## Background
We equip and maintain bagging lines at feed, grain and fertiliser mills, and we build our own machines for them. At most sites the filled bags are still stacked by hand. We need a gantry palletizing machine that takes flattened bags one by one from the line, lays them in interlocked layers on a pallet and sends the full pallet on.

## Goals
- Handle bags of up to 50 kg, about 600 x 400 x 150 mm when flat, five to a layer, with some bags turned by 90 degrees.
- Stack 400 bags an hour, pallet changes included.
- Fill pallets of 1,200 x 1,000 x 150 mm with up to 2,000 kg, in a stack up to 1.2 m high.
- Take in the empty pallet from the right and send the full one out on the left, under power, level with our line conveyors at 430 mm.
- Drop neither a bag nor the stack if air or power fails.
- Let a fitter work beneath raised parts without trusting the lifting drive.

## Constraints
- Volume: 40 machines a year.
- Cost: parts and labour below 20,000 US dollars a machine.
- Room: 4.0 m along the line, 2.9 m across it and 3.1 m high, moving parts included and service doors shut.
- Mass: below 2.5 t, for the forklifts on site.
- Supply: 380 V, three phases and neutral, 32 A, about 8 kW; air at 6 bar.
- Place: indoors, in abrasive and partly corrosive dust, outside explosion zones.
- Upkeep: by mill fitters, with wearing parts that general dealers stock.
- The line supplies the bag belt, flattener, pallet magazine, outfeed, and a fence with a light curtain. The bag belt arrives from the right and can be set to the height that the machine needs. The machine must stop on the fence's two-channel signals.

# The design

## What forty bags ask for

Five bags a layer and 50 kg a bag make eight layers for 2,000 kg. At 150 mm a layer the stack is 1,200 mm high. 400 bags an hour leave 9.0 s a bag, pallet changes included. For five bags of 600 x 400 on 1,200 x 1,000, the outermost bag centres lie 400 mm from the pallet's middle along the line and 300 mm across it.

## What moves up and down

| Choice | Option | Result |
|---|---|---|
| Height | Head on a rigid rising column | Seven layer steps need 1,050 mm of stroke; the raised column tops out near 3.5 m, over the 3.1 m limit |
| | **Head at one level, pallet table sinks** | Top at 2.76 m |
| Table's support | Fork carriage on two posts | 23.0 kN x 1.16 m = 27 kN m on its guides |
| | **Chain at each corner** | About 5.8 kN a corner |
| Bag floor | Trapdoors hinged at the sides | A 262 mm leaf swings down to 1,775 mm, into a layer laid at 1,820 |
| | **Gates hung from above** | Never below 2,009 mm |

Six posts form an open lift bay, 2,270 mm clear, and a service bay of 740 mm. The head waits over the service bay for its bag, and the empty pallet comes in below it.

## A table that stays level

Four 16B roller chains lift the corners. All run over 13-tooth sprockets on one cross shaft and return to the table's underside, so the corners move together. Table and stack weigh (348 + 2,000) kg x 9.81 = 23.0 kN, the table's mass being an estimate. The reducer gives 1,550 N m on a radius of 53 mm, or 28 kN after losses. The motor's brake holds 40 x 78 = 3,120 N m against 1,220.

The pallet lies 60 mm forward of the middle, so the front rail takes 55% of the stack. Even if its upper 100 x 50 x 4 tube worked alone between the chains, it would see 4.36 kN m / 27,500 mm3 = 159 MPa, against 235 for S235. A second tube below stiffens it. That covers a single load; for ten stacks an hour, the stress at the welds between the two tubes has yet to be worked out for fatigue. Cam followers on tracks guide the table.

For work underneath, four 30 mm bolts are shot under the corners at a lift of 1,300 mm. The table may rest on only two diagonal bolts, so each must bear 12.0 kN. A right-hand bolt, loaded at its tip, is weakest at the hole of its stop screw, between its two lugs. Drilled through, it would see 12.0 kN x 74 mm x 96/124 / 1,307 mm3 = 526 MPa, and normalised C45 of this thickness yields at about 305. So the hole is only 20 mm deep, which leaves 687 N m / 1,679 mm3 = 409 MPa, and the bolt is quenched and tempered 42CrMo4, which yields at about 750. The left-hand bolts stand out by only 36 mm: 12.0 kN x 36 mm / 2,651 mm3 = 163 MPa, which C45 bears.

## Letting go of a bag, and only on purpose

Two stainless leaves carry the bag at 2,037 mm. They swing out by 50 degrees and leave 547 mm for a 400 mm bag, which falls 217 mm. Each hinge stands 90 mm from the middle. Half a centred bag rests between 6 and 200 mm, so its weight acts at 103 mm, outside the hinge, and presses the gate shut. A bag 60 mm off centre, against one wall, pushes the far gate open with 172 N x 17 mm = 2.9 N m; that gate's tube alone, 1.8 kg at 205 mm outside the hinge, closes it with 3.6 N m. Losing air at rest therefore drops nothing; losing it while the head brakes is to be tested. Bag friction can then push a gate open with 30 N m, against 245 N x 13 mm = 3.2 N m from the bag's weight and about 11 from the gate's, so a pilot-operated check valve at each cylinder's rod end keeps the closing air in, which holds the gate with 98 N m. It has a hand vent, since a stop no longer frees the gates. Stainless steel suits a surface from which sliding bags would rub paint.

## Five axes and their drives

The moving masses are estimates: bridge 98 kg, slide 47, holder 78, bag 50. Bridge and slide ramp together at 2 m/s2 each, so the bag needs a friction of at least 2.83 / 9.81 = 0.29 to keep still. Its grip on the gates is to be tested when dusty; if it slips, the ramps must be lowered.

| Axis | Needs | Drive gives | Carried by |
|---|---|---|---|
| Bridge, 2,150 mm | 273 kg x 2 = 550 N | 1,190 N, 0.9 m/s | two size 25 rails |
| Slide, 900 mm | 175 kg x 2 = 350 N | 880 N, 0.6 m/s | two size 20 rails |
| Turn, 270 degrees | 128 kg x (0.32 m)2, a gyration radius still estimated, x 5.2 rad/s2 = 68 N m | 105 N m | slewing ring, 255 mm |
| Gate | 245 N x 0.4 x 0.31 m = 30 N m of bag friction, plus the gate's own weight | 98 N m | two bearings a gate |
| Table rollers | 19.6 kN x 0.05 x 0.038 m = 37 N m | 175 N m | two bearings a roller |

Toothed belts pull the bridge at both ends from one cross shaft. A belt at one end only would leave the other end, 1.77 m away, to follow through the bridge's stiffness. The slide uses a rack and pinion.

## Straight rails on a welded frame

The rails need 3 m of straight seat. Milling the welded frame would need a machine with that reach, for 40 frames a year. The cost aim decides against it: the seats are drilled after welding, the rails are levelled on 2 mm of epoxy, and the bridge's blocks are shimmed. The top beams are 140 x 100 x 5 tube. With the slide at one end of its travel, 1.75 kN bends a beam by about 0.55 mm over the bay.

## What the shop makes

At this volume, saw, laser and press brake need no tooling of their own. Shapes therefore stay flat, folded or cut from stock.

| Family | Material | Process |
|---|---|---|
| Posts, beams, table rails | S235 tube | sawn, drilled, welded |
| Plates, pads, gussets | S235 | laser, tapped |
| Rail seats, stops, lugs | S235 bar | sawn, drilled |
| Guards, panels, frame trays, cabinet | DC01 sheet | laser, folded |
| Holder | S235 | laser, folded, welded |
| Gates | stainless 304 | laser, folded, sawn |
| Hoist and belt shafts, left lock bolts | C45 | sawn, milled or drilled |
| Right lock bolts | 42CrMo4, bought quenched and tempered | sawn, drilled, tapped |
| Sprocket pins, chain studs | 42CrMo4 | turned |
| Pinions | C45 | hobbed, induction-hardened |
| Chain slippers | acetal | sawn |

Chains, sprockets, sealed bearing units, rails, cylinders, motors and controls are bought in standard sizes.

## Lines to a moving head

Power, signals and air run through one cable chain to the bridge and a second to the slide. A third hangs beside the table and feeds its motor. A rotary union with a slip ring takes air and signals through the slewing ring to the holder. The cabinet stands in the front of the service bay, with its screen at standing height.

## Building and reaching it

1. Weld and paint the frame; fit the hoist drive.
2. Bring in the finished table from the front and set its followers; fit the infeed rollers, top sprockets and chains.
3. Fit the panels and the belt drive; level the rails.
4. Lower on the head, built on the bench.
5. Fit trays, cable chains, sensors and cabinet; then lock bolts and guards.

The lift chains are adjusted at threaded studs on the table, and the belts by jack screws under the bridge.

## Check against the brief

| Target | Verdict |
|---|---|
| Bag and pattern | Met; the leftmost bag centre is 10 mm inside the bridge's travel |
| 400 bags an hour | To be tested; 4.8 s of travel, 0.6 s of gates, 1.5 s for entry and fall and 0.75 s for pallet change give about 470 |
| 2,000 kg, 1.2 m stack | Height met, up to 1.39 m; hoist force met, 28 against 23.0 kN; not yet met by the welds at the table's right end; table welds to be tested |
| Powered pallet route at 430 mm | Height met, 392 + 38 = 430 mm; one of the four infeed rollers is driven, and its grip on empty pallets is to be tested |
| Air or power failure | Gates met by calculation while the head brakes, 98 N m from the kept air against 30 of bag friction; at rest gates stay shut, and brakes fall in by design; to be tested |
| Work under raised parts | Not yet met, as the bolts lack their switches. Two diagonal bolts can bear a full stack, the right-hand one with a calculated margin of 750 / 409 = 1.83; bolts and lugs are to be tested with a full stack |
| Room | Met: 3.59 x 2.56 x 2.76 m within 4.0 x 2.9 x 3.1 m, with the holder turning at its parked end |
| Below 2.5 t | Estimated at 1.8 t; to be weighed |
| 32 A, 8 kW | Rated currents fit, as the slide's and the turn's drives take different phases: 17 + 5.4 + 2.5 + 5.5 = 30.4 A; peaks to be tested. Power met: at full speed the axes need 2.4 + 0.5 + 0.2 + 0.14 + 0.15 = 3.4 kW and the 24 V supply 0.24, which leaves over half of the 8 kW for losses |
| Air at 6 bar | Met; the gate forces are worked at 6 bar |
| Dust and upkeep | Sealed bearings and standard wearing parts; life to be tested. The chains are oiled by hand. Rails and rack are unpainted steel, and their coating or oiling against corrosive dust must be settled before release |
| Fence signals | Met by a socket to the safety relay, which has a two-channel input each for fence switch and light curtain |
| 20,000 dollars | Not costed; served by sawn tube, epoxy bedding and bought standard units; parts and labour must be priced before release |

Of these weak spots I accept only the last two:

- The welds at the table's right end are estimated at 174 MPa under a full stack. Ten stacks an hour can crack them, so these joints need gusset plates, sized for fatigue. Their shape beside the table's leg, and the stress that they leave in the welds, have yet to be worked out.
- The table has no safety catch and no slack-chain switch, so nobody may ride on it. A switch at each chain must stop lowering when it slackens, before a caught table can fall, but still allow lifting, as the chains also slacken when the empty table rests on its buffers. Where it feels the slack, and at how much it trips, has yet to be worked out.
- The lock bolts have no switches. The fitter must shoot all four, lower the table onto them and padlock the main switch. Switches at both ends of each bolt's throw must block the hoist, up and down, unless all four are home or all are drawn; the safety relay then needs more inputs. The switches' mounts and leads, and that relay, have yet to be worked out.
- The lift bay is open and relies on the line's fence.
- The bridge's cable chain bends 10 mm leads to a radius of 72 mm, so I buy leads that are rated for seven diameters.

To the buyer: the model that follows does not yet contain the table's gusset plates, the slack-chain switches and the lock bolts' switches. Each of them guards people or the load, so all must be in it before it is released.

design.py (build123d, millimetres) builds the pieces and their assembly, and ends with product, the parts list, where each made piece names the folder of its shop programs. Its other words: bodies: what moves as one, the first standing still; joins: how the copies of a body hold; joints: a tree, each at 0 in the pose drawn; after: joints that move first; holds_by: the pair that keeps a setting, or hand, or load; loops: pins that close a linkage; couples: gears, screws, belts and cables; cables: drawn only; order: each copy with the way it comes from, and how far; show: about six seconds of the product at work; carries: the load of its use; yearly: how many are made in a year; spec: the ratings, loads, sizes and flows of such a product; drives: what moves each axis; tools: tool points with their payload. Part 1 of 7:

FILE: design.py
"""Six-post gantry bag palletizer: X bridge, Y slide, turning bag holder with two gates, and a chain-hung roller table."""
import math
from collections import namedtuple
from contextlib import contextmanager

from build123d import *


LEFT, RIGHT, FRONT, BACK, DOWN, UP = (-1, 0, 0), (1, 0, 0), (0, -1, 0), (0, 1, 0), (0, 0, -1), (0, 0, 1)
SIDES = (-1, 1)  # front, rear
Fix = namedtuple("Fix", "d way points")  # a row of screws: thread, the way they go in, and where they enter the tapped piece

# ---- Standard parts
PITCH = {4: 0.7, 5: 0.8, 6: 1, 8: 1.25, 10: 1.5, 12: 1.75, 14: 2, 16: 2}
CLEAR = {4: 4.5, 5: 5.5, 6: 6.6, 8: 9, 10: 11, 12: 13.5, 14: 15.5, 16: 17.5}  # ISO 273, medium
CAP_HEAD = {4: (7, 3), 5: (8.5, 4), 6: (10, 5), 8: (13, 6), 10: (16, 8), 12: (18, 10), 14: (21, 12), 16: (24, 14)}  # ISO 4762: head, key
BUTTON_HEAD = {4: (7.6, 2.2, 2.5), 5: (9.5, 2.75, 3), 6: (10.5, 3.3, 4), 8: (14, 4.4, 5)}  # ISO 7380: head, height, key
CLINCH_HOLE, CLINCH_D, CLINCH_H, CLINCH_SHANK = 6.4, 8.7, 2, 0.9  # self-clinching nut M5
WASHER = {6: (6.4, 12, 1.6), 10: (10.5, 20, 2)}  # ISO 7089: bore, outside, thickness
THICK_WASHER, PACKING = (13, 30, 6), (5.3, 15, 3)  # DIN 7349 M12; a stack of M5 shim washers, made up to suit the gap
NUT = {10: (16, 8.4), 16: (24, 14.8), 25: (30, 8)}  # ISO 4032, and a shock absorber's lock nut: across flats, height
Key = namedtuple("Key", "w h length sunk shaft")  # DIN 6885 A, its depth in the shaft, and the shaft
KEY_6, KEY_8, KEY_10, KEY_14 = Key(6, 6, 25, 3.5, 20), Key(8, 7, 32, 4, 25), Key(10, 8, 32, 5, 35), Key(14, 9, 70, 5.5, 50)
KEY_PLAY = 0.05  # a hub's keyway is D10
Clip = namedtuple("Clip", "groove slot t outside")  # DIN 471
CLIP_12, CLIP_16, CLIP_30 = Clip(11.5, 1.1, 1, 16), Clip(15.2, 1.1, 1, 20), Clip(28.6, 1.6, 1.5, 37)
Unit = namedtuple("Unit", "length width bolts bolt flange hub bore ring rim grub")  # self-aligning flanged bearing units, ISO 3228
UCFL204, UCFL205 = Unit(113, 60, 90, 10, 12, 25.5, 20, 33.3, 28.2, 6), Unit(130, 68, 99, 14, 14, 27, 25, 35.8, 33.7, 6)
UCFL207, UCF210 = Unit(161, 90, 130, 14, 16, 34, 35, 44.4, 46.8, 8), Unit(143, 112, 111, 14, 18, 40, 50, 54.6, 62.5, 10)
Guide = namedtuple("Guide", "w h waist screw head sink top gap wide long along across deep")  # profile rails and their blocks, ISO 12090
GUIDE_20, GUIDE_25 = Guide(20, 17.5, 14.6, 5, 9.5, 8.5, 30, 4.6, 44, 77.5, 36, 32, 7), Guide(23, 22, 16.6, 6, 11, 9, 40, 5.5, 48, 84, 35, 35, 9)
GUIDE_PITCH = 60
Chain = namedtuple("Chain", "pitch roller inner link pin width height teeth")  # ISO 606, and the teeth of its sprockets
LIFT_CHAIN, DECK_CHAIN = Chain(25.4, 15.88, 17.02, 25.45, 8.28, 36, 21, 13), Chain(15.875, 10.16, 9.4, 13.84, 5.09, 20.7, 15, 17)  # 16B-1, 10A-1
LIFT_R = LIFT_CHAIN.pitch / 2 / math.sin(math.pi / LIFT_CHAIN.teeth)
CENTRE_HOLE = 3  # depth of a 60 degree centre for the tailstock
BUFFER_D, BUFFER_H, BUFFER_STUD = 30, 20, 8  # rubber buffer with one stud
TOP_BUFFER_D, TOP_BUFFER_H, TOP_BUFFER_STUD = 40, 30, 10  # polyurethane buffer
SHOCK_D, SHOCK_PITCH, SHOCK_LONG, SHOCK_STROKE, SHOCK_BUTTON = 25, 1.5, 110, 25, 8  # hydraulic shock absorber

# ---- Frame
WIDTH, HEIGHT = 3430, 2500
DEPTH = 2100  # front to back
POST, BEAM, POST_WALL, WALL, THIN_WALL = 140, 100, 5, 4, 3  # tube sections
FRAME_SCREW = 5  # the largest thread that a post's or a beam's wall holds
CORNER = 1.5  # a tube's corner radius, in walls
FACE = DEPTH / 2
INNER, POST_Y = FACE - POST, FACE - POST / 2
BAY_L, BAY_R = POST, 2410  # the lift bay, between the posts
SERVICE_L, SERVICE_R = BAY_R + POST, WIDTH - POST
SERVICE_X, SERVICE_W = (SERVICE_L + SERVICE_R) / 2, SERVICE_R - SERVICE_L
POST_X = (POST / 2, BAY_R + POST / 2, WIDTH - POST / 2)
POST_H = HEIGHT - BEAM
BAY_RAIL_Z = (50, 700, 1800)
BASE_Y, RUNG_X = 655, (900, 1680)
GUSSET, NARROW_GUSSET, GUSSET_T, ANCHOR_HOLE = INNER - BASE_Y - BEAM / 2, 145, 10, 18  # for M16 floor anchors
CAP_T = 3
PLATE_T, STAND_T = 12, 15  # corner plates and bearing pads; the free roller's stands
PLATE_H, PLATE_L, PLATE_R = 105, 160, 205
STRIP_H = 50  # the strip that covers the front cross chain
TRACK_W, TRACK_H, TRACK_Y, TRACK_Z = 20, 25, 925, (330, 2030)
EDGE_BREAK = (0.2, 0.5)  # sawn and laser-cut edges are deburred and broken by this much at the bench, before folding, welding and coating; drawn square
VENT = 6  # lets the air out of a tube as it is welded shut

# ---- Hoist
LIFT = 1400
PIN_X, PIN_Z, PIN_D = (245, 2310), 2330, 30
PIN_HOLE, PIN_PROUD, PIN_FLAT = PIN_D + 0.3, (2, 6), 12  # the flat keeps it from turning
IDLER_W = 46
CHAIN_Y = (POST_Y - IDLER_W / 2, POST_Y + IDLER_W / 2)  # the long chain to the left corner, the short one to the right
SPACER_D, SPACER_WALL = 40, 4
SHORT_SPACER = POST / 2 - PLATE_T - IDLER_W - 0.5
LONG_SPACER = SHORT_SPACER + IDLER_W
HOIST_X, HOIST_Z, HOIST_D, HOIST_HALF = PIN_X[1], 190, 50, 1025  # the drive shaft
HOIST_PLATE_Y, HOIST_PLATE_T = 880, 15
HOIST_Y, BED_T, BED_X = -220, 20, (2200, 2560)  # the reducer and its bed
HOIST_CASE, HOIST_INPUT, HOIST_MOTOR = 200, 330, 300
HOIST_FEET = Fix(16, DOWN, [(HOIST_X + x, HOIST_Y + s * 125, BED_T) for x in (-70, 140) for s in SIDES])
FOOT_T = 27
LINKS_UP, LINKS_DOWN = (241, 159), 14  # from the drive sprocket to each chain's upper and lower end
LINKS_HANGING = 58  # the stretch over the table that runs up as it rises
STUD_D, STUD_HEAD, STUD_EYE, STUD_THREAD, STUD_SHANK, STUD_PIN = 25, 26, 14, 16, 75, 8.5

# ---- Roller table, lowered
TABLE_X, DECK_Z = 1250, 420
RAIL_W, RAIL_Y, TABLE_HALF = 50, 660, 1065
RAIL_IN = RAIL_Y - RAIL_W / 2
LOWER_H, RAIL_GAP, GAP_BLOCK = 90, 15, 12
LEG_X, LEG_Z, LEG_PAD = (TABLE_X - TABLE_HALF + RAIL_W / 2, 2180), BEAM + BUFFER_H, 8
ROLLER_PITCH = 20.5 * DECK_CHAIN.pitch
ROLLER_X = [TABLE_X + (k - 2.5) * ROLLER_PITCH for k in range(6)]
CROSS_X = [TABLE_X + (k - 2) * ROLLER_PITCH for k in range(5)]
CROSS_H = 40  # the rollers' chains pass above and below
IDLE_X = 85  # the free roller between the left posts
ROLLER_D, ROLLER_WALL, ROLLER_Z, ROLLER_Y = 76.1, 4, 392, (-570, 532)  # 2 1/2 inch pipe
DISC_T, AXLE_D, AXLE_HALF = 10, 35, 620  # a full stack on three rollers bends an axle by 53 MPa at its weld
PAD_W, PAD_H, ROLLER_PAD_W = 140, 80, 170
PAD_Y = RAIL_IN - PLATE_T
ROW_Y, ROW_HUB = (546, 568), 40  # the two rows of a roller's sprocket
SLIPPER_LONG, SLIPPER_T, SLIPPER_SCREWS = 90, 12, 70  # carries a slack upper strand over a cross member
MOTOR_REACH = 14.5 * DECK_CHAIN.pitch  # the roller motor
MOTOR_X, MOTOR_Y = CROSS_X[-1], 515
MOTOR_Z = ROLLER_Z - math.sqrt(MOTOR_REACH ** 2 - (ROLLER_PITCH / 2) ** 2)
MOTOR_FLANGE, MOTOR_PILOT, MOTOR_SHAFT, MOTOR_PLATE_T, MOTOR_TAKE_UP = 190, 110, 25, 10, 16  # it slides in slots, to tension its chain
MOTOR_FIX = Fix(10, BACK, [(MOTOR_X + x, MOTOR_Y, MOTOR_Z + z) for x in (-78, 78) for z in (-78, 78)])
ARM_SLANT, ARM_END, ARM_X = 22, 935, (350, 2142)
ARM_REACH = ARM_END - RAIL_Y - RAIL_W / 2
TABLE_END_X = (TABLE_X - TABLE_HALF + BEAM / 2, 2205)  # the right one stands between the corner arms' roots, and takes their moment straight across the rails
HITCH_T, HITCH, HITCH_W, HITCH_WALL, HITCH_LONG = 15, 100, 80, 10, 45  # an open spanner of 24 goes into the box
HITCH_Z = DECK_Z + HITCH_T
HITCH_X = (PIN_X[0] - LIFT_R, PIN_X[1] - LIFT_R)
FOLLOWER_D, FOLLOWER_W, FOLLOWER_PITCH, FOLLOWER_Z = 35, 18, 1.5, (480, 560)  # KR35
FOLLOWER_STUD, FOLLOWER_THREAD, FOLLOWER_SEAT = 32.5, 17, 17  # its stud is 16 h7, with M16 x 1.5 at the tip; the depth of the 16 H7 seat
FOLLOWER_PLAY = 1.5  # each way; it takes up what the tracks are out along their length
BLOCK, BLOCK_H = 32, 135  # carries the followers
SHOE_W, SHOE_T, SHOE_LONG, SHOE_HOLE, SHOE_SCREWS = 35, 15, 122, 18, (42, 84)  # the block's foot: its holes let it be set to the track by 3 each way
BLOCK_Z, BLOCK_GAP = HITCH_Z + SHOE_T, FOLLOWER_D / 2 + FOLLOWER_PLAY - BLOCK / 2
BLOCK_U, BLOCK_Y = TRACK_H + BLOCK_GAP, TRACK_Y - TRACK_W / 2 - BLOCK_GAP
LIFT_STOP_X, LIFT_STOP_LONG, LIFT_STOP_T, LIFT_STOP_H = BAY_R - BLOCK_U - BLOCK / 2, 190, 30, 60
LOCK_D, LOCK_LONG, LOCK_THROW, LOCK_LIFT = 30, 200, 68, 1300  # a bolt is shot under each corner of the raised table for work below it
LOCK_LUG, LOCK_LUG_T, LOCK_SCREW, LOCK_SCREW_X = 50, 20, 10, 102
LOCK_X, LOCK_Y, LOCK_Z = BAY_R + 2, INNER - LOCK_LUG / 2, DECK_Z + LOCK_LIFT - LOCK_D / 2
LEFT_LOCK_LONG, LEFT_LOCK_THROW, LOCK_SLEEVE_D, LOCK_SLEEVE_WALL = 160, 36, 42.4, 5.6  # the left bolts lie inside the posts, in sleeves of 1 1/4 inch pipe of their own length
LOCK_SLEEVE_HOLE, LOCK_WINDOW = 42.5, 50  # in a left post: for the sleeve, and at the back for the bolt's handle
Shoulder = namedtuple("Shoulder", "d length thread head high key")
LOCK_HANDLE = Shoulder(12, 80, 16, 18, 8, 6)  # a shoulder screw, ISO 7379
LOCK_HANDLE_X, LOCK_PLUNGER_X = POST_X[0] - LEFT_LOCK_THROW / 2, POST_X[0]  # with the bolt drawn back
GUIDE_X, GUIDE_FLARE, GUIDE_ANGLE = (690, 2000), 230, 12  # pallet guides, set for a pallet of 1,000
GUIDE_Y, GUIDE_Z, GUIDE_H, GUIDE_LIP, GUIDE_T = (-580, 460), 515, 140, 28, 4
STANCHION, STANCHION_H, STANCHION_X = 35, (160, 130), (746, 1740)  # front, rear
SLOT_T, SLOT_H, SLOT_PITCH, SLOT_TRAVEL, SLOT_Z = 6, 90, 44, 55, (GUIDE_Z, GUIDE_Z - 10)

# ---- Pallet infeed: the empty pallet comes through the service bay, level with the lowered table
INFEED_X, INFEED_DRIVEN = [2380 + k * 320 for k in range(4)], 1
INFEED_D, INFEED_AXLE, INFEED_HALF, INFEED_TAP = 60, 15, 620, 15
INFEED_Z = ROLLER_Z + (ROLLER_D - INFEED_D) / 2
INFEED_RAIL_X, INFEED_RAIL_T, INFEED_RAIL_H = (2350, WIDTH), 10, 50
INFEED_LEG, INFEED_LEG_X = 40, (2460, 3400)

# ---- X axis
HEAD_X, X_TRAVEL = 2990, 2150  # the turning axis, parked
SEAT_W, SEAT_T, SEAT_LONG, X_RAIL_Y = 40, 10, 3000, 936  # the seats are drilled and tapped after welding, each pair from one jig
BEDDING, SHIM = 2, 1  # the epoxy under a rail and the shims on a rail block take up what the weldments are out
X_RAIL_X, X_RAIL_Z, X_RAIL_LONG, X_BLOCK = HEAD_X - X_TRAVEL / 2, HEIGHT + SEAT_T + BEDDING, 2940, 300
OVERRUN = 10  # from the end of an axis's travel to its buffer or shock absorber
STOP_T, STOP_W, STOP_H, Y_STOP_H = 20, 40, 48, 100  # the shock absorbers' lugs, and the stops that they meet
SHOCK_Z, SHOCK_NOSE, X_SHOCK, Y_SHOCK = 26, 40, (200, 990), (285, 130)  # an absorber's axis and nose from its lug; the lugs from the turning axis
SHOCK_REACH = SHOCK_NOSE + SHOCK_STROKE + SHOCK_BUTTON + OVERRUN
TRUCK_Z = X_RAIL_Z + GUIDE_25.top + SHIM
TRUCK_T, TRUCK_LONG, TRUCK_Y, TRUCK_SKIRT = 8, 700, (785, 1028), 55
BELT_PITCH, BELT_W, BELT_BACK, BELT_TOOTH, BELT_Y = 10, 50, 2, 2.5, 830  # AT10
PULLEY_TEETH, PULLEY_D, PULLEY_FLANGE, PULLEY_W, PULLEY_HUB, PULLEY_HUB_D = 36, 112.75, 120, 60, 22, 50
PULLEY_R = PULLEY_TEETH * BELT_PITCH / 2 / math.pi
PULLEY_PIN, PULLEY_PIN_Y = 8, BELT_Y - PULLEY_W / 2 - PULLEY_HUB / 2
CLAMP_LONG, CLAMP_W, CLAMP_BLOCK, CLAMP_T = 160, 75, 40, 20
CLAMP_X, TAKE_UP = (HEAD_X - 120, HEAD_X + 80), 12  # a clamp for each end of a belt; the left one slides, by more than a tooth
JACK_X, JACK_H, JACK_T, JACK_SCREW = CLAMP_X[0] - CLAMP_LONG / 2 - TAKE_UP, 28, 12, 8  # the lug whose screw pushes it
X_SHAFT_OFF, X_SHAFT_D = 75, 25  # from the end beams
X_SHAFT_X = (BEAM + X_SHAFT_OFF, WIDTH - BEAM - X_SHAFT_OFF)
HANGER_Y = 760  # a second bearing stands just inboard of each pulley, so the belts' pull does not bow the shaft
X_SHAFT_Z = TRUCK_Z - CLAMP_BLOCK - BELT_BACK - PULLEY_D / 2
X_SHAFT_HALF, X_SHAFT_OUT, X_SHAFT_HOLE = INNER - PLATE_T - 3, FACE + PLATE_T + 50, 32
SLEEVE_Y, SLEEVE_LONG, SLEEVE_PIN = 600, 100, 25  # joins the drive shaft to its keyed stub
X_DRIVE, X_DRIVE_PILOT, X_REDUCER, X_MOTOR = 130, 70, 135, 215
X_DRIVE_FIX = Fix(8, FRONT, [(X_SHAFT_X[1] + x, FACE + PLATE_T, X_SHAFT_Z + z) for x in (-78, 78) for z in (-28, 28)])

# ---- Bridge and Y slide, from the turning axis
Y_TRAVEL = 450
GIRDER_W, GIRDER_H, GIRDER_X, GIRDER_HALF = 60, 80, 230, 955
GIRDER_Z = TRUCK_Z + TRUCK_T
Y_SEAT_HALF, RACK_SEAT_W, Y_RAIL_LONG, Y_BLOCK = 720, 90, 1380, 150
Y_SEAT_Z = GIRDER_Z - SEAT_T
Y_RAIL_Z, RACK_Z = Y_SEAT_Z - BEDDING, GIRDER_Z + BEDDING
SLIDE_Z, SLIDE_T, SLIDE_W, SLIDE_D = Y_RAIL_Z - GUIDE_20.top, 10, 620, 430  # its top face
Y_MODULE, Y_TEETH, RACK, RACK_X, RACK_TEETH = 2, 26, 20, 173, 160
BACKLASH, PINION_W, PINION_SEAT = 0.2, 30, 18
Y_DRIVE_X, Y_DRIVE_Y, Y_FOOT = 140, -150, (60, 124)
Y_DRIVE_Z = RACK_Z + RACK - Y_MODULE + Y_MODULE * Y_TEETH / 2
SMALL_DRIVE, SMALL_PILOT, SMALL_BOLTS, SMALL_SHAFT, SMALL_REDUCER, SMALL_MOTOR, ELBOW = 80, 60, 70, 20, 95, 150, 105
RACK_FIX = Fix(6, UP, [(HEAD_X + RACK_X, Y_DRIVE_Y + k * 180 - 450, RACK_Z) for k in range(6)])

# ---- Turning axis and holder, from the turning axis
R_MODULE, R_TEETH, RING_TEETH = 3, 18, 90
R_DRIVE_Y = R_MODULE * (R_TEETH + RING_TEETH) / 2
RING_BORE, RING_RACE, RING_D, RING_H, RING_STEP, RING_INNER_BOLTS, RING_OUTER_BOLTS = 100, 190, 255, 46, 8, 135, 222
RING_Z = SLIDE_Z - SLIDE_T
PILLAR_D, PILLAR_WALL, PILLAR_H = 30, 8, 140
CROWN_T, CROWN_LONG = 8, 350
CROWN_Z = RING_Z - RING_STEP - RING_H - PILLAR_H
SHELL_Z = CROWN_Z - CROWN_T  # the holder's top
SHELL_T, SHELL_HALF, SHELL_Y, SHELL_H, END_WALL_H = 3, 400, 263, 210, 262
WINDOW, FLARE, FLARE_ANGLE, FLARE_TOP = (420, 80), 110, 25, 25  # the walls flare at the mouth, and lead a bag in
GATE_Y, GATE_UP, GATE_DROP, GATE_SWING = 90, 40, 310, 50  # the gates hang from axes over the roof, like a grab's jaws: they open out and up, clear of the layer, and a bag's weight holds them shut
GATE_Z = SHELL_Z + GATE_UP
GATE_T, GATE_HALF, GATE_LIP, GATE_GAP = 2, 382, 16, 6
GATE_TIP, GATE_HEEL = GATE_GAP - GATE_Y, SHELL_Y + 5 - GATE_Y  # a leaf's edges, outward from its axis
SPAR_D, SPAR_WALL, SPAR_X = 32, 3, (-462, 368)
HANG_W, HANG_T, HANG_X, HANG_GAP = 44, 8, (-385, 320), 5  # a gate's two arms
SPAR = (GATE_HEEL + 5 + HANG_W / 2, -GATE_DROP - 6)
STUB_D, STUB_LONG, HINGE_T = 20, 58, 10
HINGE_FACE = [x + HANG_T / 2 + HANG_GAP + HINGE_T for x in HANG_X]
RIB_T, RIB_X = 5, [k * 175 - 340 for k in range(5)]
LEVER_T, LEVER_EYE, CYLINDER_X = 15, 13, -452
CYLINDER, CYLINDER_NECK, CYLINDER_BODY, CYLINDER_SHUT, CYLINDER_STROKE = 65, 27, 206, 334, 100  # ISO 15552, 50 x 100: the stroke ends the gate's swing both ways
EYE_W, PIVOT_D = 32, 12
FORK_W, FORK_D, FORK_LONG = 32, 16, 64  # ISO 8140, M16 x 1.5
CRANK_R, CRANK_ANGLE, PIVOT_R = 380, math.radians(40), 120  # the cylinder's two pins, from the gate's axis and the plumb line
PIVOT_ANGLE = CRANK_ANGLE - math.acos((CRANK_R ** 2 + PIVOT_R ** 2 - CYLINDER_SHUT ** 2) / (2 * CRANK_R * PIVOT_R))
(CRANK_Y, CRANK_Z), (PIVOT_Y, PIVOT_Z) = ((GATE_Y + r * math.sin(a), GATE_Z - r * math.cos(a)) for r, a in ((CRANK_R, CRANK_ANGLE), (PIVOT_R, PIVOT_ANGLE)))
WALL_X, PIVOT_PAD_T = -SHELL_HALF - SHELL_T, 10
PIVOT_BOSS = WALL_X - PIVOT_PAD_T - CYLINDER_X - EYE_W / 2 - 0.2
UNION_D, UNION_NECK, UNION_FOOT, UNION_FOOT_T, UNION_BOLTS, UNION_LOW, TETHER, TETHER_T = 60, 40, 92, 6, 78, 70, 90, 1.5  # rotary union with slip ring
VALVE_Z = 2130
VALVE_FIX = Fix(4, RIGHT, [(HEAD_X + WALL_X - PIVOT_PAD_T, y, VALVE_Z) for y in (-22, 22)])

# ---- Cable chains: their plane, and along it the moving pin and the middle of the bend
Carrier = namedtuple("Carrier", "pitch height width cheek radius links first last plane moving bend")
TAIL, TAIL_T, TAIL_SCREW = 62, 4, 46  # a cable chain's end bracket
TRAY_T, TRAY_W, TRAY_H, TRAY_LIP, TRAY_CORNER, TRAY_X = 2, 100, 98, 46, 25, (0, 2160, 2600)  # in two lengths
X_CARRIER = Carrier(63, 50, 80, 10, 72, 36, 8, 30, Pos(0, -FACE - TRAY_W / 2, POST_H + TRAY_T + 26 + 72), 3201, 1615)
Y_TRAY_X, Y_TRAY_W, Y_TRAY_Y, Y_TRAY_Z = HEAD_X - GIRDER_X + GIRDER_W / 2, 76, (-250, 700), SLIDE_Z + 6
WIDE_BEND = 100  # ten diameters of the motors' leads
Y_CARRIER = Carrier(62.5, 30, 64, 6, WIDE_BEND, 15, 0, 15, Pos(Y_TRAY_X + Y_TRAY_W / 2, 0, Y_TRAY_Z + TRAY_T + 16 + WIDE_BEND) * Rot(0, 0, -90), -110, -395)
ANCHOR_T, ANCHOR_W, ANCHOR_LONG, ANCHOR_Y = 8, 40, 175, (RAIL_IN + INNER) / 2  # the table's cable chain hangs between two bars
Z_CARRIER = Y_CARRIER._replace(links=18, last=18, plane=Plane((2390, ANCHOR_Y, 0), x_dir=UP, z_dir=LEFT).location, moving=DECK_Z + ANCHOR_W / 2 - TAIL_SCREW, bend=340)
LANES = (-18, -6, 6, 18)  # the four lines in the cable chains
BUSH_X, BUSH_Z, BUSH_D = (2560, 2540, 2520, 2500), 2472, 16
BRACKET_T, BRACKET_X, BRACKET_TOP = 3, (3213, 3359), 2615

# ---- Guards, panels and cabinet
GUARD_T, GUARD_H, GUARD_L, GUARD_R, GUARD_FLANGE, GUARD_RETURN = 2, POST_H - PLATE_H - 1, 150, 242, 35, 50
LONG_BEND = 3  # inside radius of the guards' and the tray's folds
GUARD_SCREW_Y, GUARD_SCREW_Z = FACE - 22, (330, 950, 1570, 2190)
PANEL_T, PANEL_FLANGE, PANEL_GAP, PANEL_SCREW = 1.5, 35, 2, 60
FIT_GAP = PACKING[2]  # on each side of the panels and the cabinet; packing fills it at the screws
FIT_HALF = SERVICE_W / 2 - FIT_GAP
PANEL_Z = [(a + BEAM / 2, b - BEAM / 2) for a, b in zip(BAY_RAIL_Z, (*BAY_RAIL_Z[1:], HEIGHT - BEAM / 2))]
NOTCH = (72, 182)
SLOT, SLOT_STEP, SLOT_COLUMNS = (102, 12), 28, (-232, -93, 93, 232)
UPPER_SLOTS, LOWER_SLOTS = (32, 138), 140  # the upper bank's middle from the panel's; the two lower banks
CABINET_T, CABINET_Y, CABINET_Z, CABINET_LIP, ROOF_T = 1.5, (-1030, -750), (750, 1665), 35, 2
SILL_H, COLLAR_W, COLLAR_H, GASKET_W, GASKET_T = 20, 8, 15, 12, 5  # a collar round the opening presses 1.5 into the door's foam gasket
DOOR_RIB = (3, 15, 850)  # stiffens the hinge side against the gasket
DOOR_GAP, DOOR_FLANGE = 4, 18
HINGE_X, HINGE_Y, HINGE_Z, KNUCKLE = SERVICE_L + 15, -FACE + 9, (900, 1515), 30
LATCH_X, LATCH_Z, LATCH, LATCH_HOLE = 3231, (883, 1523), (24, 87), 20
SCREEN_Z, SCREEN, SCREEN_CUT = 1382, (200, 146), (192, 138)
BUTTON_X, BUTTON_Z, BUTTON_HOLE = [SERVICE_X + k * 94 for k in (-1, 0, 1)], 1225, 22.5  # IEC 60947-5-1
PATCH, PATCH_T, PATCH_AT = (280, 190), 1, (2708, 863)
STANDOFF_D, STANDOFF_H, BACK_T, BACK_W, BACK_H = 20, 15, 2, 650, 835  # inside the cabinet
BACK_Y, BACK_Z = CABINET_Y[1] - CABINET_T - STANDOFF_H - BACK_T, sum(CABINET_Z) / 2
DUCT_Z, DUCT, DUCT_STEP = (1060, 1265), (640, 40, 60), 20
DIN_Z, DIN_X, DIN_LONG = (950, 1165), 2800, 400  # IEC 60715 top-hat rail, 35 x 7.5
DRIVE_Z = 1440
DRIVES = {"Hoist drive": (3140, 110, 250, 190), "X drive": (3020, 85, 170, 180), "Roller inverter": (2920, 72, 145, 130), "R drive": (2780, 55, 160, 150),
          "Y drive": (2700, 55, 160, 150), "Braking resistor": (3220, 36, 240, 60)}  # x, width, height, depth
MODULES = {"Breaker": (2700, 0, 54, 85, 75), "Contactor": (2760, 0, 45, 85, 90), "Terminal row": (2880, 0, 70, 60, 50),
           "Control breaker": (2950, 0, 36, 85, 75), "PLC": (2680, 1, 130, 90, 100), "Safety relay": (2780, 1, 45, 99, 114), "Power supply": (2860, 1, 60, 125, 113)}  # x, rail, width, height, depth
SECOND_CONTACTOR = 60
ENTRY_Y, ENTRY_T, ENTRY_SLOT = -860, 14, 2  # the cable entry strips seal on their faces; the long one's screws stand in slots
GROMMET, FLOOR_PLAY, ROOF_PLAY = 4.7, 1.3, 0.3  # a grommet's neck over its cable, and its room in the sheet's hole; the floor's lie up to 560 apart
FLOOR_WAYS = {"infeed": (2640, 6), "pallet eye": (2660, 4), "sensors": (2725, 8), "rollers": (2920, 10), "x power": (3005, 10), "x encoder": (3035, 7), "hoist power": (3120, 14), "hoist encoder": (3160, 7),
              "mains": (3200, 16)}
ROOF_X, ROOF_WAYS = 2582, [18 * k - 856 for k in range(5)]
ISOLATOR_AT, SOCKET_Y, SOCKET_Z = (-832, 1160), -880, (1240, 1285)  # on the right wall: the main switch, and sockets for the guards and the bagging line
FILTER, FILTER_CUT, FILTER_Y, FILTER_Z = 148, 125, -832, (900, 1520)  # air comes in low on the right, and leaves high on the left

# ---- Sensors, air and oil
SENSOR, SENSOR_HOLES = (50, 24, 12), (20, 40)  # its holes, from the sensing face
FLAG_W, FLAG_T, FLAG_X, R_FLAG_R, R_FLAG_ANGLE = 60, 8, HEAD_X - 20, 205, 135
AIR_Y, AIR_Z = -985, 2325
HUB, HUB_HOLES = (60, 140, 30), 120
OIL_Z, INLET_Z = 1000, 540
EARTH_AT = [(2660, y, CABINET_Z[0] + ROOF_T) for y in (-950, -990)]  # in the cabinet: one for the supply's earth, one for the door's
DOOR_EARTH, FRAME_EARTH = (2660, CABINET_T - FACE, 1080), (3400, -INNER, 720)
SHELF, SHELF_AT, EYE_SLANT, PALLET_EYE_X = 60, (105, INNER - 30, 1934), 45, 650


def facing(at, way, across=None):
    """A place whose z axis points that way."""
    return Plane(at, x_dir=across, z_dir=way).location


def about_y(x, y, z, angle=0):
    """A place on a shaft that runs front to back; its x axis stands at that angle, seen from the front."""
    return facing((x, y, z), BACK, (math.cos(math.radians(angle)), 0, math.sin(math.radians(angle))))


def fixing(d, place, points):
    """The screws that go down through a part's holes into the face that it stands on."""
    return Fix(d, tuple(-Plane(place).z_dir), [tuple((place * Pos(*p)).position) for p in points])


def ring_of(diameter, count, start=0):
    return [(diameter / 2 * math.cos(a), diameter / 2 * math.sin(a), 0) for a in (math.radians(start + k * 360 / count) for k in range(count))]


def bolts_of(unit):
    return ring_of(unit.bolts * math.sqrt(2), 4, 45) if unit is UCF210 else ring_of(unit.bolts, 2)


def rail_holes(length):
    return [((k + 0.5) * GUIDE_PITCH - length / 2, 0, 0) for k in range(length // GUIDE_PITCH)]


def block_holes(guide):
    return [(a * guide.along / 2, b * guide.across / 2, guide.top) for a in SIDES for b in SIDES]


def carrier_pins(c, bend, moving):
    """The pins of a cable chain, from its moving end over the bend to the fixed end."""
    upper = int((moving - bend) // c.pitch)
    pins = [(moving - k * c.pitch, c.radius) for k in range(upper + 1)]
    over = pins[-1][0] - bend
    turn = math.acos((over ** 2 + 2 * c.radius ** 2 - c.pitch ** 2) / (2 * c.radius * math.hypot(over, c.radius))) - math.atan2(over, c.radius)
    while turn <= math.pi:
        pins.append((bend - c.radius * math.sin(turn), c.radius * math.cos(turn)))
        turn += 2 * math.asin(c.pitch / 2 / c.radius)
    lower = pins[-1][0] + math.sqrt(c.pitch ** 2 - (pins[-1][1] + c.radius) ** 2)
    return (pins + [(lower + k * c.pitch, -c.radius) for k in range(c.links)])[:c.links + 1]


def carrier_headings(c, shift=0):
    """The heading of each link, in degrees, when the moving end has gone that far."""
    fixed, low, high = carrier_pins(c, c.bend, c.moving)[-1][0], c.bend + shift / 2 - c.pitch / 2, c.bend + shift / 2 + c.pitch / 2
    for _ in range(24):
        pins = carrier_pins(c, (low + high) / 2, c.moving + shift)
        low, high = (low, (low + high) / 2) if pins[-1][0] > fixed else ((low + high) / 2, high)
    return [math.degrees(math.atan2(b[1] - a[1], b[0] - a[0])) % 360 or 360 for a, b in zip(pins, pins[1:])]


def carrier_end(c, k):
    """The place of the moving (0) or the fixed (-1) end bracket, at its pin."""
    s, z = carrier_pins(c, c.bend, c.moving)[k]
    return c.plane * Pos(s, 0, z)


def tail_fixing(c, k):
    return fixing(5, carrier_end(c, k), [(TAIL_SCREW, s * (c.width / 2 - c.cheek - 8), -c.height / 2 - 1) for s in SIDES])


def sensor_fixing(place):
    return fixing(4, place, [(-x, 0, 0) for x in SENSOR_HOLES])


# ---- Where the screwed-on parts stand, and their screws
X_RAILS = [Pos(X_RAIL_X, s * X_RAIL_Y, X_RAIL_Z) for s in SIDES]
X_BLOCKS = [Pos(HEAD_X + x, s * X_RAIL_Y, X_RAIL_Z) for s in SIDES for x in (-X_BLOCK, X_BLOCK)]
Y_RAILS = [facing((HEAD_X + s * GIRDER_X, 0, Y_RAIL_Z), DOWN, BACK) for s in SIDES]
X_LUGS = [facing((HEAD_X + end * X_SHOCK[0], s * X_SHOCK[1], TRUCK_Z), DOWN, (end, 0, 0)) for end in SIDES for s in SIDES]
Y_LUGS = [facing((HEAD_X + s * Y_SHOCK[0], s * Y_SHOCK[1], SLIDE_Z), UP, (0, s, 0)) for s in SIDES]
Y_BLOCKS = [rail * Pos(y, 0, 0) for rail in Y_RAILS for y in (-Y_BLOCK, Y_BLOCK)]
X_BLOCK_FIX = Fix(6, DOWN, [tuple((b * Pos(*p)).position) for b in X_BLOCKS for p in block_holes(GUIDE_25)])
Y_BLOCK_FIX = Fix(5, UP, [tuple((b * Pos(*p)).position) for b in Y_BLOCKS for p in block_holes(GUIDE_20)])
CLAMP_HOLES = [(x, y, 0) for x in (-60, 60) for y in (-31, 31)]
CLAMP_Z = X_SHAFT_Z + PULLEY_D / 2
SLIDING_FIX, CLAMP_FIX = (Fix(6, DOWN, [(at + x, s * BELT_Y + y, CLAMP_Z) for s in SIDES for x, y, _ in CLAMP_HOLES]) for at in CLAMP_X)
Y_DRIVE, R_DRIVE = facing((HEAD_X + Y_DRIVE_X, Y_DRIVE_Y, Y_DRIVE_Z), LEFT, BACK), facing((HEAD_X, R_DRIVE_Y, SLIDE_Z), UP, RIGHT)
SMALL_HOLES = ring_of(SMALL_BOLTS, 4, 45)
Y_DRIVE_FIX, R_DRIVE_FIX = (Fix(6, way, fixing(6, at, SMALL_HOLES).points) for at, way in ((Y_DRIVE, LEFT), (R_DRIVE, UP)))
Y_FOOT_FIX = Fix(6, DOWN, [(HEAD_X + Y_DRIVE_X - x, Y_DRIVE_Y + s * 52, SLIDE_Z) for x in (14, 48) for s in SIDES])
DRIVER_FIX = Fix(5, DOWN, [(Y_TRAY_X + Y_TRAY_W + 32, -Y_CARRIER.moving - TAIL_SCREW + s * 9, SLIDE_Z) for s in SIDES])
INNER_HOLES, OUTER_HOLES = ring_of(RING_INNER_BOLTS, 8, 22.5), ring_of(RING_OUTER_BOLTS, 6, 30)
RING_FIX = fixing(10, Pos(HEAD_X, 0, RING_Z), INNER_HOLES)
PILLAR_FIX = Fix(10, UP, [(HEAD_X + x, y, RING_Z - RING_STEP - RING_H) for x, y, _ in OUTER_HOLES])
Z_SENSORS = [facing((BAY_R - BLOCK_U + FOLLOWER_W + 5, INNER, FOLLOWER_Z[0] + z), FRONT, LEFT) for z in (0, LIFT)]
X_SENSORS = [facing((FLAG_X - x + s * (FLAG_W + OVERRUN) / 2, -INNER, HEIGHT - 10), BACK, UP) for x, s in ((0, 1), (X_TRAVEL, -1))]  # they trip just past the travel
EYE = Pos(SHELF_AT) * Rot(0, 0, -EYE_SLANT) * Pos(33, 0, 0)  # it looks across the stack, under the shut gates
PALLET_EYE = facing((PALLET_EYE_X, BEAM / 2, BEAM - 10), BACK, UP)  # it looks up between two rollers, and stops the pallet in the middle
R_FLAG = Pos(HEAD_X, 0, 0) * Rot(0, 0, R_FLAG_ANGLE) * Pos(R_FLAG_R, 0, 0)
Y_SENSOR, R_SENSOR = facing((HEAD_X + 158, 60, SLIDE_Z), UP, RIGHT), R_FLAG * facing((FLAG_T, 0, RING_Z), DOWN, LEFT)
BAG_EYE = facing((HEAD_X + HINGE_FACE[0], 0, SHELL_Z + 16), RIGHT, DOWN)  # it looks down through the roof, and sees the bag reach the end wall
UNION, UNION_HOLES = Pos(HEAD_X, 0, CROWN_Z), ring_of(UNION_BOLTS, 4, 45)
UNION_FIX, TETHER_FIX = fixing(5, UNION, UNION_HOLES), Fix(5, DOWN, [(HEAD_X - TETHER, 0, SLIDE_Z)])
FRAME_HUB, SLIDE_HUB, HOLDER_HUB = facing((POST_X[1] + 25, INNER, 1300), FRONT, RIGHT), Pos(HEAD_X + 85, 143, SLIDE_Z), Pos(HEAD_X - 95, -170, CROWN_Z) * Rot(0, 0, 90)
HUB_POINTS = [(0, s * HUB_HOLES / 2, 0) for s in SIDES]
AIR_UNIT, OIL_PUMP, INLET = facing((SERVICE_L, AIR_Y, AIR_Z), RIGHT, BACK), facing((POST_X[2], INNER, OIL_Z), FRONT, RIGHT), facing((POST_X[2], -INNER, INLET_Z), BACK, LEFT)
AIR_HOLES, OIL_HOLES, INLET_HOLES = [(s * 38, 30, 0) for s in SIDES], [(s * 45, 125, 0) for s in SIDES], [(s * 50, s * 45, 0) for s in SIDES]
TABLE_CLEAT = facing((2250, RAIL_Y, DECK_Z - BEAM), DOWN, RIGHT)
CLEAT_HOLES = [(s * 16, 0, 0) for s in SIDES]
GUARD_FIX = {(x, s): Fix(FRAME_SCREW, way, [(x, s * GUARD_SCREW_Y, z) for z in GUARD_SCREW_Z]) for x, way in ((BAY_L, LEFT), (BAY_R, RIGHT)) for s in SIDES}
PANELS = [(-1, 0), (-1, 2), (1, 0), (1, 1), (1, 2)]  # side and storey
PANEL_FIX = {(s, k): [Fix(FRAME_SCREW, way, [(x, s * GUARD_SCREW_Y, z) for z in (PANEL_Z[k][0] + PANEL_SCREW, PANEL_Z[k][1] - PANEL_SCREW - NOTCH[1] * ((s, k, way) == (-1, 2, LEFT)))])
                      for x, way in ((SERVICE_L, LEFT), (SERVICE_R, RIGHT))] for s, k in PANELS}
CABINET_FIX = [Fix(FRAME_SCREW, way, [(x, -POST_Y + 20, z) for z in (CABINET_Z[0] + 80, CABINET_Z[1] - 80)]) for x, way in ((SERVICE_L, LEFT), (SERVICE_R, RIGHT))]
TRAY_FIX = Fix(FRAME_SCREW, BACK, [(x, -FACE, POST_H + 58) for x in (60, 570, 1080, 1590, 2100, 2220, 2440)])
BRACKET_FIX = Fix(6, BACK, [(x, -TRUCK_Y[1], GIRDER_Z - TRUCK_SKIRT + 13) for x in (3240, 3315)])
BLOCKS = {(hand, s): facing((x + hand * (BLOCK_U + BLOCK / 2), s * (BLOCK_Y - BLOCK / 2), HITCH_Z), UP, (hand, 0, 0)) for x, hand in ((BAY_L, 1), (BAY_R, -1)) for s in SIDES}
SHOE_FIX = {corner: fixing(12, place, [(x, 0, 0) for x in SHOE_SCREWS]) for corner, place in BLOCKS.items()}
SLIPPERS = [Pos(x, sum(ROW_Y) / 2, ROLLER_Z + CROSS_H / 2) for x in CROSS_X]
SLIPPER_HOLES = [(0, s * SLIPPER_SCREWS / 2, 0) for s in SIDES]
BEHIND_SHAFT_PADS = [Fix(UCFL205.bolt, (0, s, 0), [(x + u, s * INNER, X_SHAFT_Z) for x in X_SHAFT_X for u, _, _ in bolts_of(UCFL205)]) for s in SIDES]  # tapped through pad and wall as one
BEHIND_ROLLER_PADS = Fix(UCFL207.bolt, BACK, [(x + u, RAIL_IN, ROLLER_Z) for x in ROLLER_X for u, _, _ in bolts_of(UCFL207)])
UNDER_RAIL_SEATS = [fixing(GUIDE_25.screw, Pos(X_RAIL_X, s * X_RAIL_Y, HEIGHT), rail_holes(X_RAIL_LONG)) for s in SIDES]
FRAME_FIXINGS = [*BEHIND_SHAFT_PADS, BEHIND_ROLLER_PADS, *UNDER_RAIL_SEATS, *GUARD_FIX.values(), *(f for pair in PANEL_FIX.values() for f in pair), *CABINET_FIX, TRAY_FIX, *map(sensor_fixing, [*Z_SENSORS, *X_SENSORS, PALLET_EYE]),
                 fixing(4, FRAME_HUB, HUB_POINTS), fixing(5, AIR_UNIT, AIR_HOLES), fixing(5, OIL_PUMP, OIL_HOLES), fixing(5, INLET, INLET_HOLES), fixing(4, TABLE_CLEAT, CLEAT_HOLES)]
BACK_FIX = Fix(8, BACK, [(SERVICE_X + x * (BACK_W / 2 - 20), BACK_Y + BACK_T, BACK_Z + z * (BACK_H / 2 - 20)) for x in SIDES for z in SIDES])
DRIVE_FIX = {name: Fix(5, BACK, [(x, BACK_Y, DRIVE_Z + s * (h / 2 + 9)) for s in SIDES]) for name, (x, w, h, d) in DRIVES.items()}
DUCT_FIX = Fix(5, BACK, [(SERVICE_X + x, BACK_Y, z) for z in DUCT_Z for x in (-290, 10, 290)])
DIN_FIX = Fix(5, BACK, [(DIN_X + s * (DIN_LONG / 2 - 12), BACK_Y, z) for z in DIN_Z for s in SIDES])
FLOOR_ENTRY_FIX = Fix(5, UP, [(x, ENTRY_Y, CABINET_Z[0]) for x in (2605, 2820, 3240)])
ROOF_ENTRY_FIX = Fix(5, DOWN, [(ROOF_X, ROOF_WAYS[2] + s * 55, CABINET_Z[1]) for s in SIDES])


# ======== Features that many pieces share. They work inside the BuildPart that calls them.

def block(x, y, z, mode=Mode.ADD):
    """A box between three pairs of coordinates."""
    with Locations((sum(x) / 2, sum(y) / 2, sum(z) / 2)):
        Box(abs(x[1] - x[0]), abs(y[1] - y[0]), abs(z[1] - z[0]), mode=mode)


def both(size):
    return -size / 2, size / 2


def pegs(points, way, d, length, origin=(0, 0, 0), mode=Mode.ADD):
    """Cylinders that start at the points and run that way."""
    with Locations(*[facing(Vector(p) - Vector(origin), way) for p in points]):
        Cylinder(d / 2, length, align=(Align.CENTER, Align.CENTER, Align.MIN), mode=mode)


def holes(points, way, d, depth, origin=(0, 0, 0)):
    pegs(points, way, d, depth, origin, Mode.SUBTRACT)


def tapped(fix, depth, origin):
    holes(fix.points, fix.way, fix.d, depth, origin)


def cleared(fix, depth, origin):
    holes(fix.points, -Vector(fix.way), CLEAR[fix.d], depth, origin)


def nutted(fix, depth, origin):
    holes(fix.points, fix.way, CLINCH_HOLE, depth, origin)


def box_section(plane, w, h, wall):
    with BuildSketch(plane) as section:
        RectangleRounded(w, h, CORNER * wall)
        RectangleRounded(w - 2 * wall, h - 2 * wall, (CORNER - 1) * wall, mode=Mode.SUBTRACT)
    return section.sketch


def box_tube(size, wall, origin=None, vent=None):
    """A tube along the longest of its three sizes. A frame member names its place, and gets the tapped holes that fall on it."""
    k = size.index(max(size))
    extrude(box_section((Plane.YZ, Plane.ZX, Plane.XY)[k], size[(k + 1) % 3], size[(k + 2) % 3], wall), amount=size[k] / 2, both=True)
    for fix in FRAME_FIXINGS if origin else ():
        if on := [p for p in fix.points if all(abs(a - b) < s / 2 + 0.01 for a, b, s in zip(p, origin, size))]:
            holes(on, fix.way, fix.d, wall + 1, origin)
    if vent:
        holes([[-w * s / 2 for w, s in zip(vent, size)]], vent, VENT, wall + 1)


def outline(plane, points, radius=0):
    """A polygon with rounded corners."""
    with BuildSketch(plane) as shape:
        Polygon(*(points if sum(a[0] * b[1] - a[1] * b[0] for a, b in zip(points, [*points[1:], points[0]])) > 0 else points[::-1]), align=None)
        if radius:
            fillet(shape.vertices(), radius)
    return shape.sketch


def folded(plane, points, t, r=None):
    """The section of a folded sheet: the points run along one face, the metal lies to their left, and r is the inside radius."""
    r, line = r or t, [Vector(p) for p in points]
    lefts = [(b - a).normalized().rotate(Axis.Z, 90) for a, b in zip(line, line[1:])]
    other = [p + (a + b) * (t / (1 + a.dot(b))) for p, a, b in zip(line, [lefts[0], *lefts], [*lefts, lefts[-1]])]
    with BuildSketch(plane) as section:
        Polygon(*[(p.X, p.Y) for p in line + other[::-1]], align=None)
        for p, q, a, b in zip(line[1:], other[1:], lefts, lefts[1:]):
            for corner, radius in zip((p, q), (r + t, r) if a.cross(b).Z > 0 else (r, r + t)):
                fillet(section.vertices().sort_by_distance(corner)[0], radius)
    return section.sketch


def turned(profile):
    """A body of revolution about z, from (diameter, z) points."""
    revolve(outline(Plane.XZ, [(d / 2, z) for d, z in profile]), Axis.Z)


def centred(z):
    """The end of a profile that has a centre hole in its face."""
    return [(2 * CENTRE_HOLE * math.tan(math.radians(30)), z), (0, z - CENTRE_HOLE)]

def key_seat(key, z):
    """A closed keyway on the +x side of a shaft along z."""
    with BuildSketch(Plane.YZ.offset(key.shaft / 2 - key.sunk)) as seat:
        with Locations((0, z)):
            SlotOverall(key.length, key.w, rotation=90)
    extrude(seat.sketch, amount=key.h, mode=Mode.SUBTRACT)


def keyway_top(key):
    return key.shaft / 2 - key.sunk + key.h + 0.3


def keyed_bore(key, z):
    """A hub's bore along z, with its keyway on +x."""
    holes([(0, 0, z[0])], UP, key.shaft, z[1] - z[0])
    block((0, keyway_top(key)), both(key.w + KEY_PLAY), z, Mode.SUBTRACT)


def polar(r, angle):
    return Vector(r * math.cos(angle), r * math.sin(angle))


def involute_wheel(module, teeth):
    """Involute teeth of 20 degrees; one points along +x."""
    pitch, pressure = module * teeth / 2, math.radians(20)
    base, root, tip = pitch * math.cos(pressure), pitch - 1.25 * module, pitch + module

    def half(r):
        roll = math.acos(min(base / r, 1))
        return (math.pi * module / 2 - BACKLASH) / (2 * pitch) + math.tan(pressure) - pressure - math.tan(roll) + roll

    radii = [root + (tip - root) * k / 6 for k in range(7)]
    with BuildSketch() as wheel:
        with BuildLine():
            for a in (2 * math.pi * k / teeth for k in range(teeth)):
                Spline(*[polar(r, a - half(r)) for r in radii])
                ThreePointArc(polar(tip, a - half(tip)), polar(tip, a), polar(tip, a + half(tip)))
                Spline(*[polar(r, a + half(r)) for r in radii[::-1]])
                ThreePointArc(polar(root, a + half(root)), polar(root, a + math.pi / teeth), polar(root, a + 2 * math.pi / teeth - half(root)))
        make_face()
    return wheel.sketch


def sprocket_rim(chain, z):
    """One row of sprocket teeth about z; a gap points along +x."""
    seat, r = chain.roller / 2 + 0.15, chain.pitch / 2 / math.sin(math.pi / chain.teeth)
    seats = [polar(r, 2 * math.pi * k / chain.teeth) for k in range(chain.teeth + 2)]
    with BuildSketch(Plane.XY.offset(z)) as rim:
        with BuildLine():
            for a, b, c in zip(seats, seats[1:], seats[2:]):
                flank = (b - a).normalized() * (chain.pitch - seat)
                ThreePointArc(*[b - flank.rotate(Axis.Z, t) for t in (0, 12, 24)])
                Line(b - flank.rotate(Axis.Z, 24), a + flank.rotate(Axis.Z, -24))
                ThreePointArc(*[a + flank.rotate(Axis.Z, -t) for t in (24, 12, 0)])
                ThreePointArc(a + flank, b - b.normalized() * seat, b + (c - b).normalized() * seat)
        make_face()
    extrude(rim.sketch, amount=0.465 * chain.inner, both=True)


def chain_way(chain, centres, first, last):
    """A chain that runs clockwise round its sprockets, coming in at the angle first and leaving at the angle last.
    Gives the place of pin s, counted from where it comes in, and for each sprocket the count and the angle at which the chain meets it."""
    r, step = chain.pitch / 2 / math.sin(math.pi / chain.teeth), 360 / chain.teeth
    angles = [first, *(math.degrees(math.atan2(b[1] - a[1], b[0] - a[0])) + 90 for a, b in zip(centres, centres[1:])), last]
    wraps = [(a - b) % 360 / step for a, b in zip(angles, angles[1:])]
    meets = [sum(wraps[:k]) + sum(math.dist(a, b) for a, b in zip(centres, centres[1:k + 1])) / chain.pitch for k in range(len(centres))]

    def pin(s):
        k = max([0, *(i for i, m in enumerate(meets) if m <= s)])
        on = min(max(s - meets[k], 0), wraps[k])
        angle = math.radians(angles[k] - on * step)
        return Vector(centres[k]) + polar(r, angle) + polar((s - meets[k] - on) * chain.pitch, angle - math.pi / 2)

    return pin, list(zip(meets, angles))


def gap_angle(chain, meet, start):
    """Where a tooth gap of that sprocket stands, if a pin stands at the count start."""
    return meet[1] - (start - meet[0]) % 1 * 360 / chain.teeth


def roller_chain(chain, pins):
    """Outer and inner links in turn through the pins, which lie in the plane y = 0."""
    ends = [(x, -chain.width / 2, 0) for x in both(chain.pitch)]
    with BuildPart() as outer:
        with BuildSketch(Plane.XZ):
            SlotCenterToCenter(chain.pitch, chain.height)
        extrude(amount=0.48 * chain.width, both=True)
        Box(3 * chain.pitch, chain.link + 0.1, 2 * chain.height, mode=Mode.SUBTRACT)
        pegs(ends, BACK, chain.pin, chain.width)
    with BuildPart() as inner:
        with BuildSketch(Plane.XZ):
            SlotCenterToCenter(chain.pitch, chain.height)
        extrude(amount=chain.link / 2, both=True)
        Box(3 * chain.pitch, chain.inner, 2 * chain.height, mode=Mode.SUBTRACT)
        pegs([(x, -chain.inner / 2, 0) for x in both(chain.pitch)], BACK, chain.roller, chain.inner)
        holes(ends, BACK, chain.pin + 0.3, chain.width)
    places = [Pos((a.X + b.X) / 2, 0, (a.Y + b.Y) / 2) * Rot(0, -math.degrees(math.atan2(b.Y - a.Y, b.X - a.X)), 0) for a, b in zip(pins, pins[1:])]
    return Part(Compound([(outer, inner)[k % 2].part.solid().moved(place) for k, place in enumerate(places)]).wrapped)


def lift_way(k):
    """The pins of the long (0) or the short (1) lift chain, and the angles of its top sprockets. Both hang from the table's top and come back to its underside."""
    pin, meets = chain_way(LIFT_CHAIN, [*((x, PIN_Z) for x in PIN_X[k:]), (HOIST_X, HOIST_Z)], 180, 180)
    start = meets[-1][0]
    return [pin(start + n) for n in range(-LINKS_UP[k], LINKS_DOWN + 1)], [gap_angle(LIFT_CHAIN, m, start) for m in meets[:-1]]


def deck_way(reach, gap):
    """The pins of a closed loop from a sprocket at the origin, which has a gap at that angle, to one that lies at reach; and that one's angle."""
    top = math.degrees(math.atan2(reach[1], reach[0])) + 90
    pin, meets = chain_way(DECK_CHAIN, [(0, 0), reach, (0, 0)], top + 90, top + 90)
    start = (top + 90 - gap) * DECK_CHAIN.teeth / 360 % 1
    links = round(2 * math.hypot(*reach) / DECK_CHAIN.pitch) + DECK_CHAIN.teeth
    return [pin(start + n % links) for n in range(links + 1)], gap_angle(DECK_CHAIN, meets[1], start)


ROLLER_GAP = (90, deck_way((ROLLER_PITCH, 0), 90)[1])  # the rollers' sprockets stand at these angles in turn
MOTOR_OFFSET = (MOTOR_X - ROLLER_X[-1], MOTOR_Z - ROLLER_Z)


# ======== Frame

def post(k, side):
    with BuildPart() as part:
        box_tube((POST, POST, POST_H), POST_WALL, (POST_X[k], side * POST_Y, POST_H / 2))
        if k == 0:
            holes([(-POST / 2, 0, LOCK_Z - POST_H / 2)], RIGHT, LOCK_SLEEVE_HOLE, POST)
            holes([(0, POST / 2, LOCK_Z - POST_H / 2)], FRONT, LOCK_WINDOW, POST_WALL)
    return part.part


def make_front_left_post():
    return post(0, -1)


def make_rear_left_post():
    return post(0, 1)


def make_front_middle_post():
    return post(1, -1)


def make_rear_middle_post():
    return post(1, 1)


def make_front_right_post():
    return post(2, -1)


def make_rear_right_post():
    return post(2, 1)


BEAM_AT = [(WIDTH / 2, s * POST_Y, HEIGHT - BEAM / 2) for s in SIDES]


def make_front_beam():
    with BuildPart() as part:
        box_tube((WIDTH, POST, BEAM), POST_WALL, BEAM_AT[0])
        holes([(x, -FACE, BUSH_Z) for x in BUSH_X], BACK, BUSH_D, POST, BEAM_AT[0])  # the head's lines pass to the tray
    return part.part


def make_rear_beam():
    with BuildPart() as part:
        box_tube((WIDTH, POST, BEAM), POST_WALL, BEAM_AT[1])
        holes([(x, FACE, X_SHAFT_Z) for x in X_SHAFT_X], FRONT, X_SHAFT_HOLE, POST, BEAM_AT[1])
    return part.part


def make_beam_cap():
    with BuildPart() as part:
        with BuildSketch(Plane.YZ):
            RectangleRounded(POST - 2 * POST_WALL - 0.4, BEAM - 2 * POST_WALL - 0.4, WALL)
        extrude(amount=CAP_T / 2, both=True)
    return part.part


def make_end_beam():
    with BuildPart() as part:
        box_tube((BEAM, 2 * INNER, BEAM), WALL, vent=UP)
    return part.part


def make_side_rail():
    with BuildPart() as part:
        box_tube((POST, 2 * INNER, BEAM), WALL, vent=UP)
    return part.part


def make_bay_rail():
    with BuildPart() as part:
        box_tube((SERVICE_W, POST, BEAM), WALL, vent=UP)
    return part.part


def make_post_tie():
    with BuildPart() as part:
        box_tube((POST, GUSSET, BEAM), WALL, vent=UP)
    return part.part


def make_base_rail():
    with BuildPart() as part:
        box_tube((SERVICE_R - BAY_L, BEAM, BEAM), WALL, vent=UP)
    return part.part


def make_centre_rail():
    with BuildPart() as part:
        box_tube((SERVICE_R - BAY_L, BEAM, BEAM), WALL, (WIDTH / 2, 0, BEAM / 2), UP)
    return part.part


def make_rung():
    with BuildPart() as part:
        box_tube((BEAM, BASE_Y - BEAM, BEAM), THIN_WALL, vent=UP)
    return part.part


def gusset(width):
    """A floor plate in the corner between a sill and a base rail, with the hole for an anchor."""
    with BuildPart() as part:
        extrude(outline(Plane.XY, [(0, 0), (width, 0), (width, 10), (10, GUSSET), (0, GUSSET)]), amount=GUSSET_T / 2, both=True)
        holes([(width / 3, GUSSET / 3, GUSSET_T / 2)], DOWN, ANCHOR_HOLE, GUSSET_T)
    return part.part


def make_floor_gusset():
    return gusset(GUSSET)


def make_narrow_gusset():
    return gusset(NARROW_GUSSET)
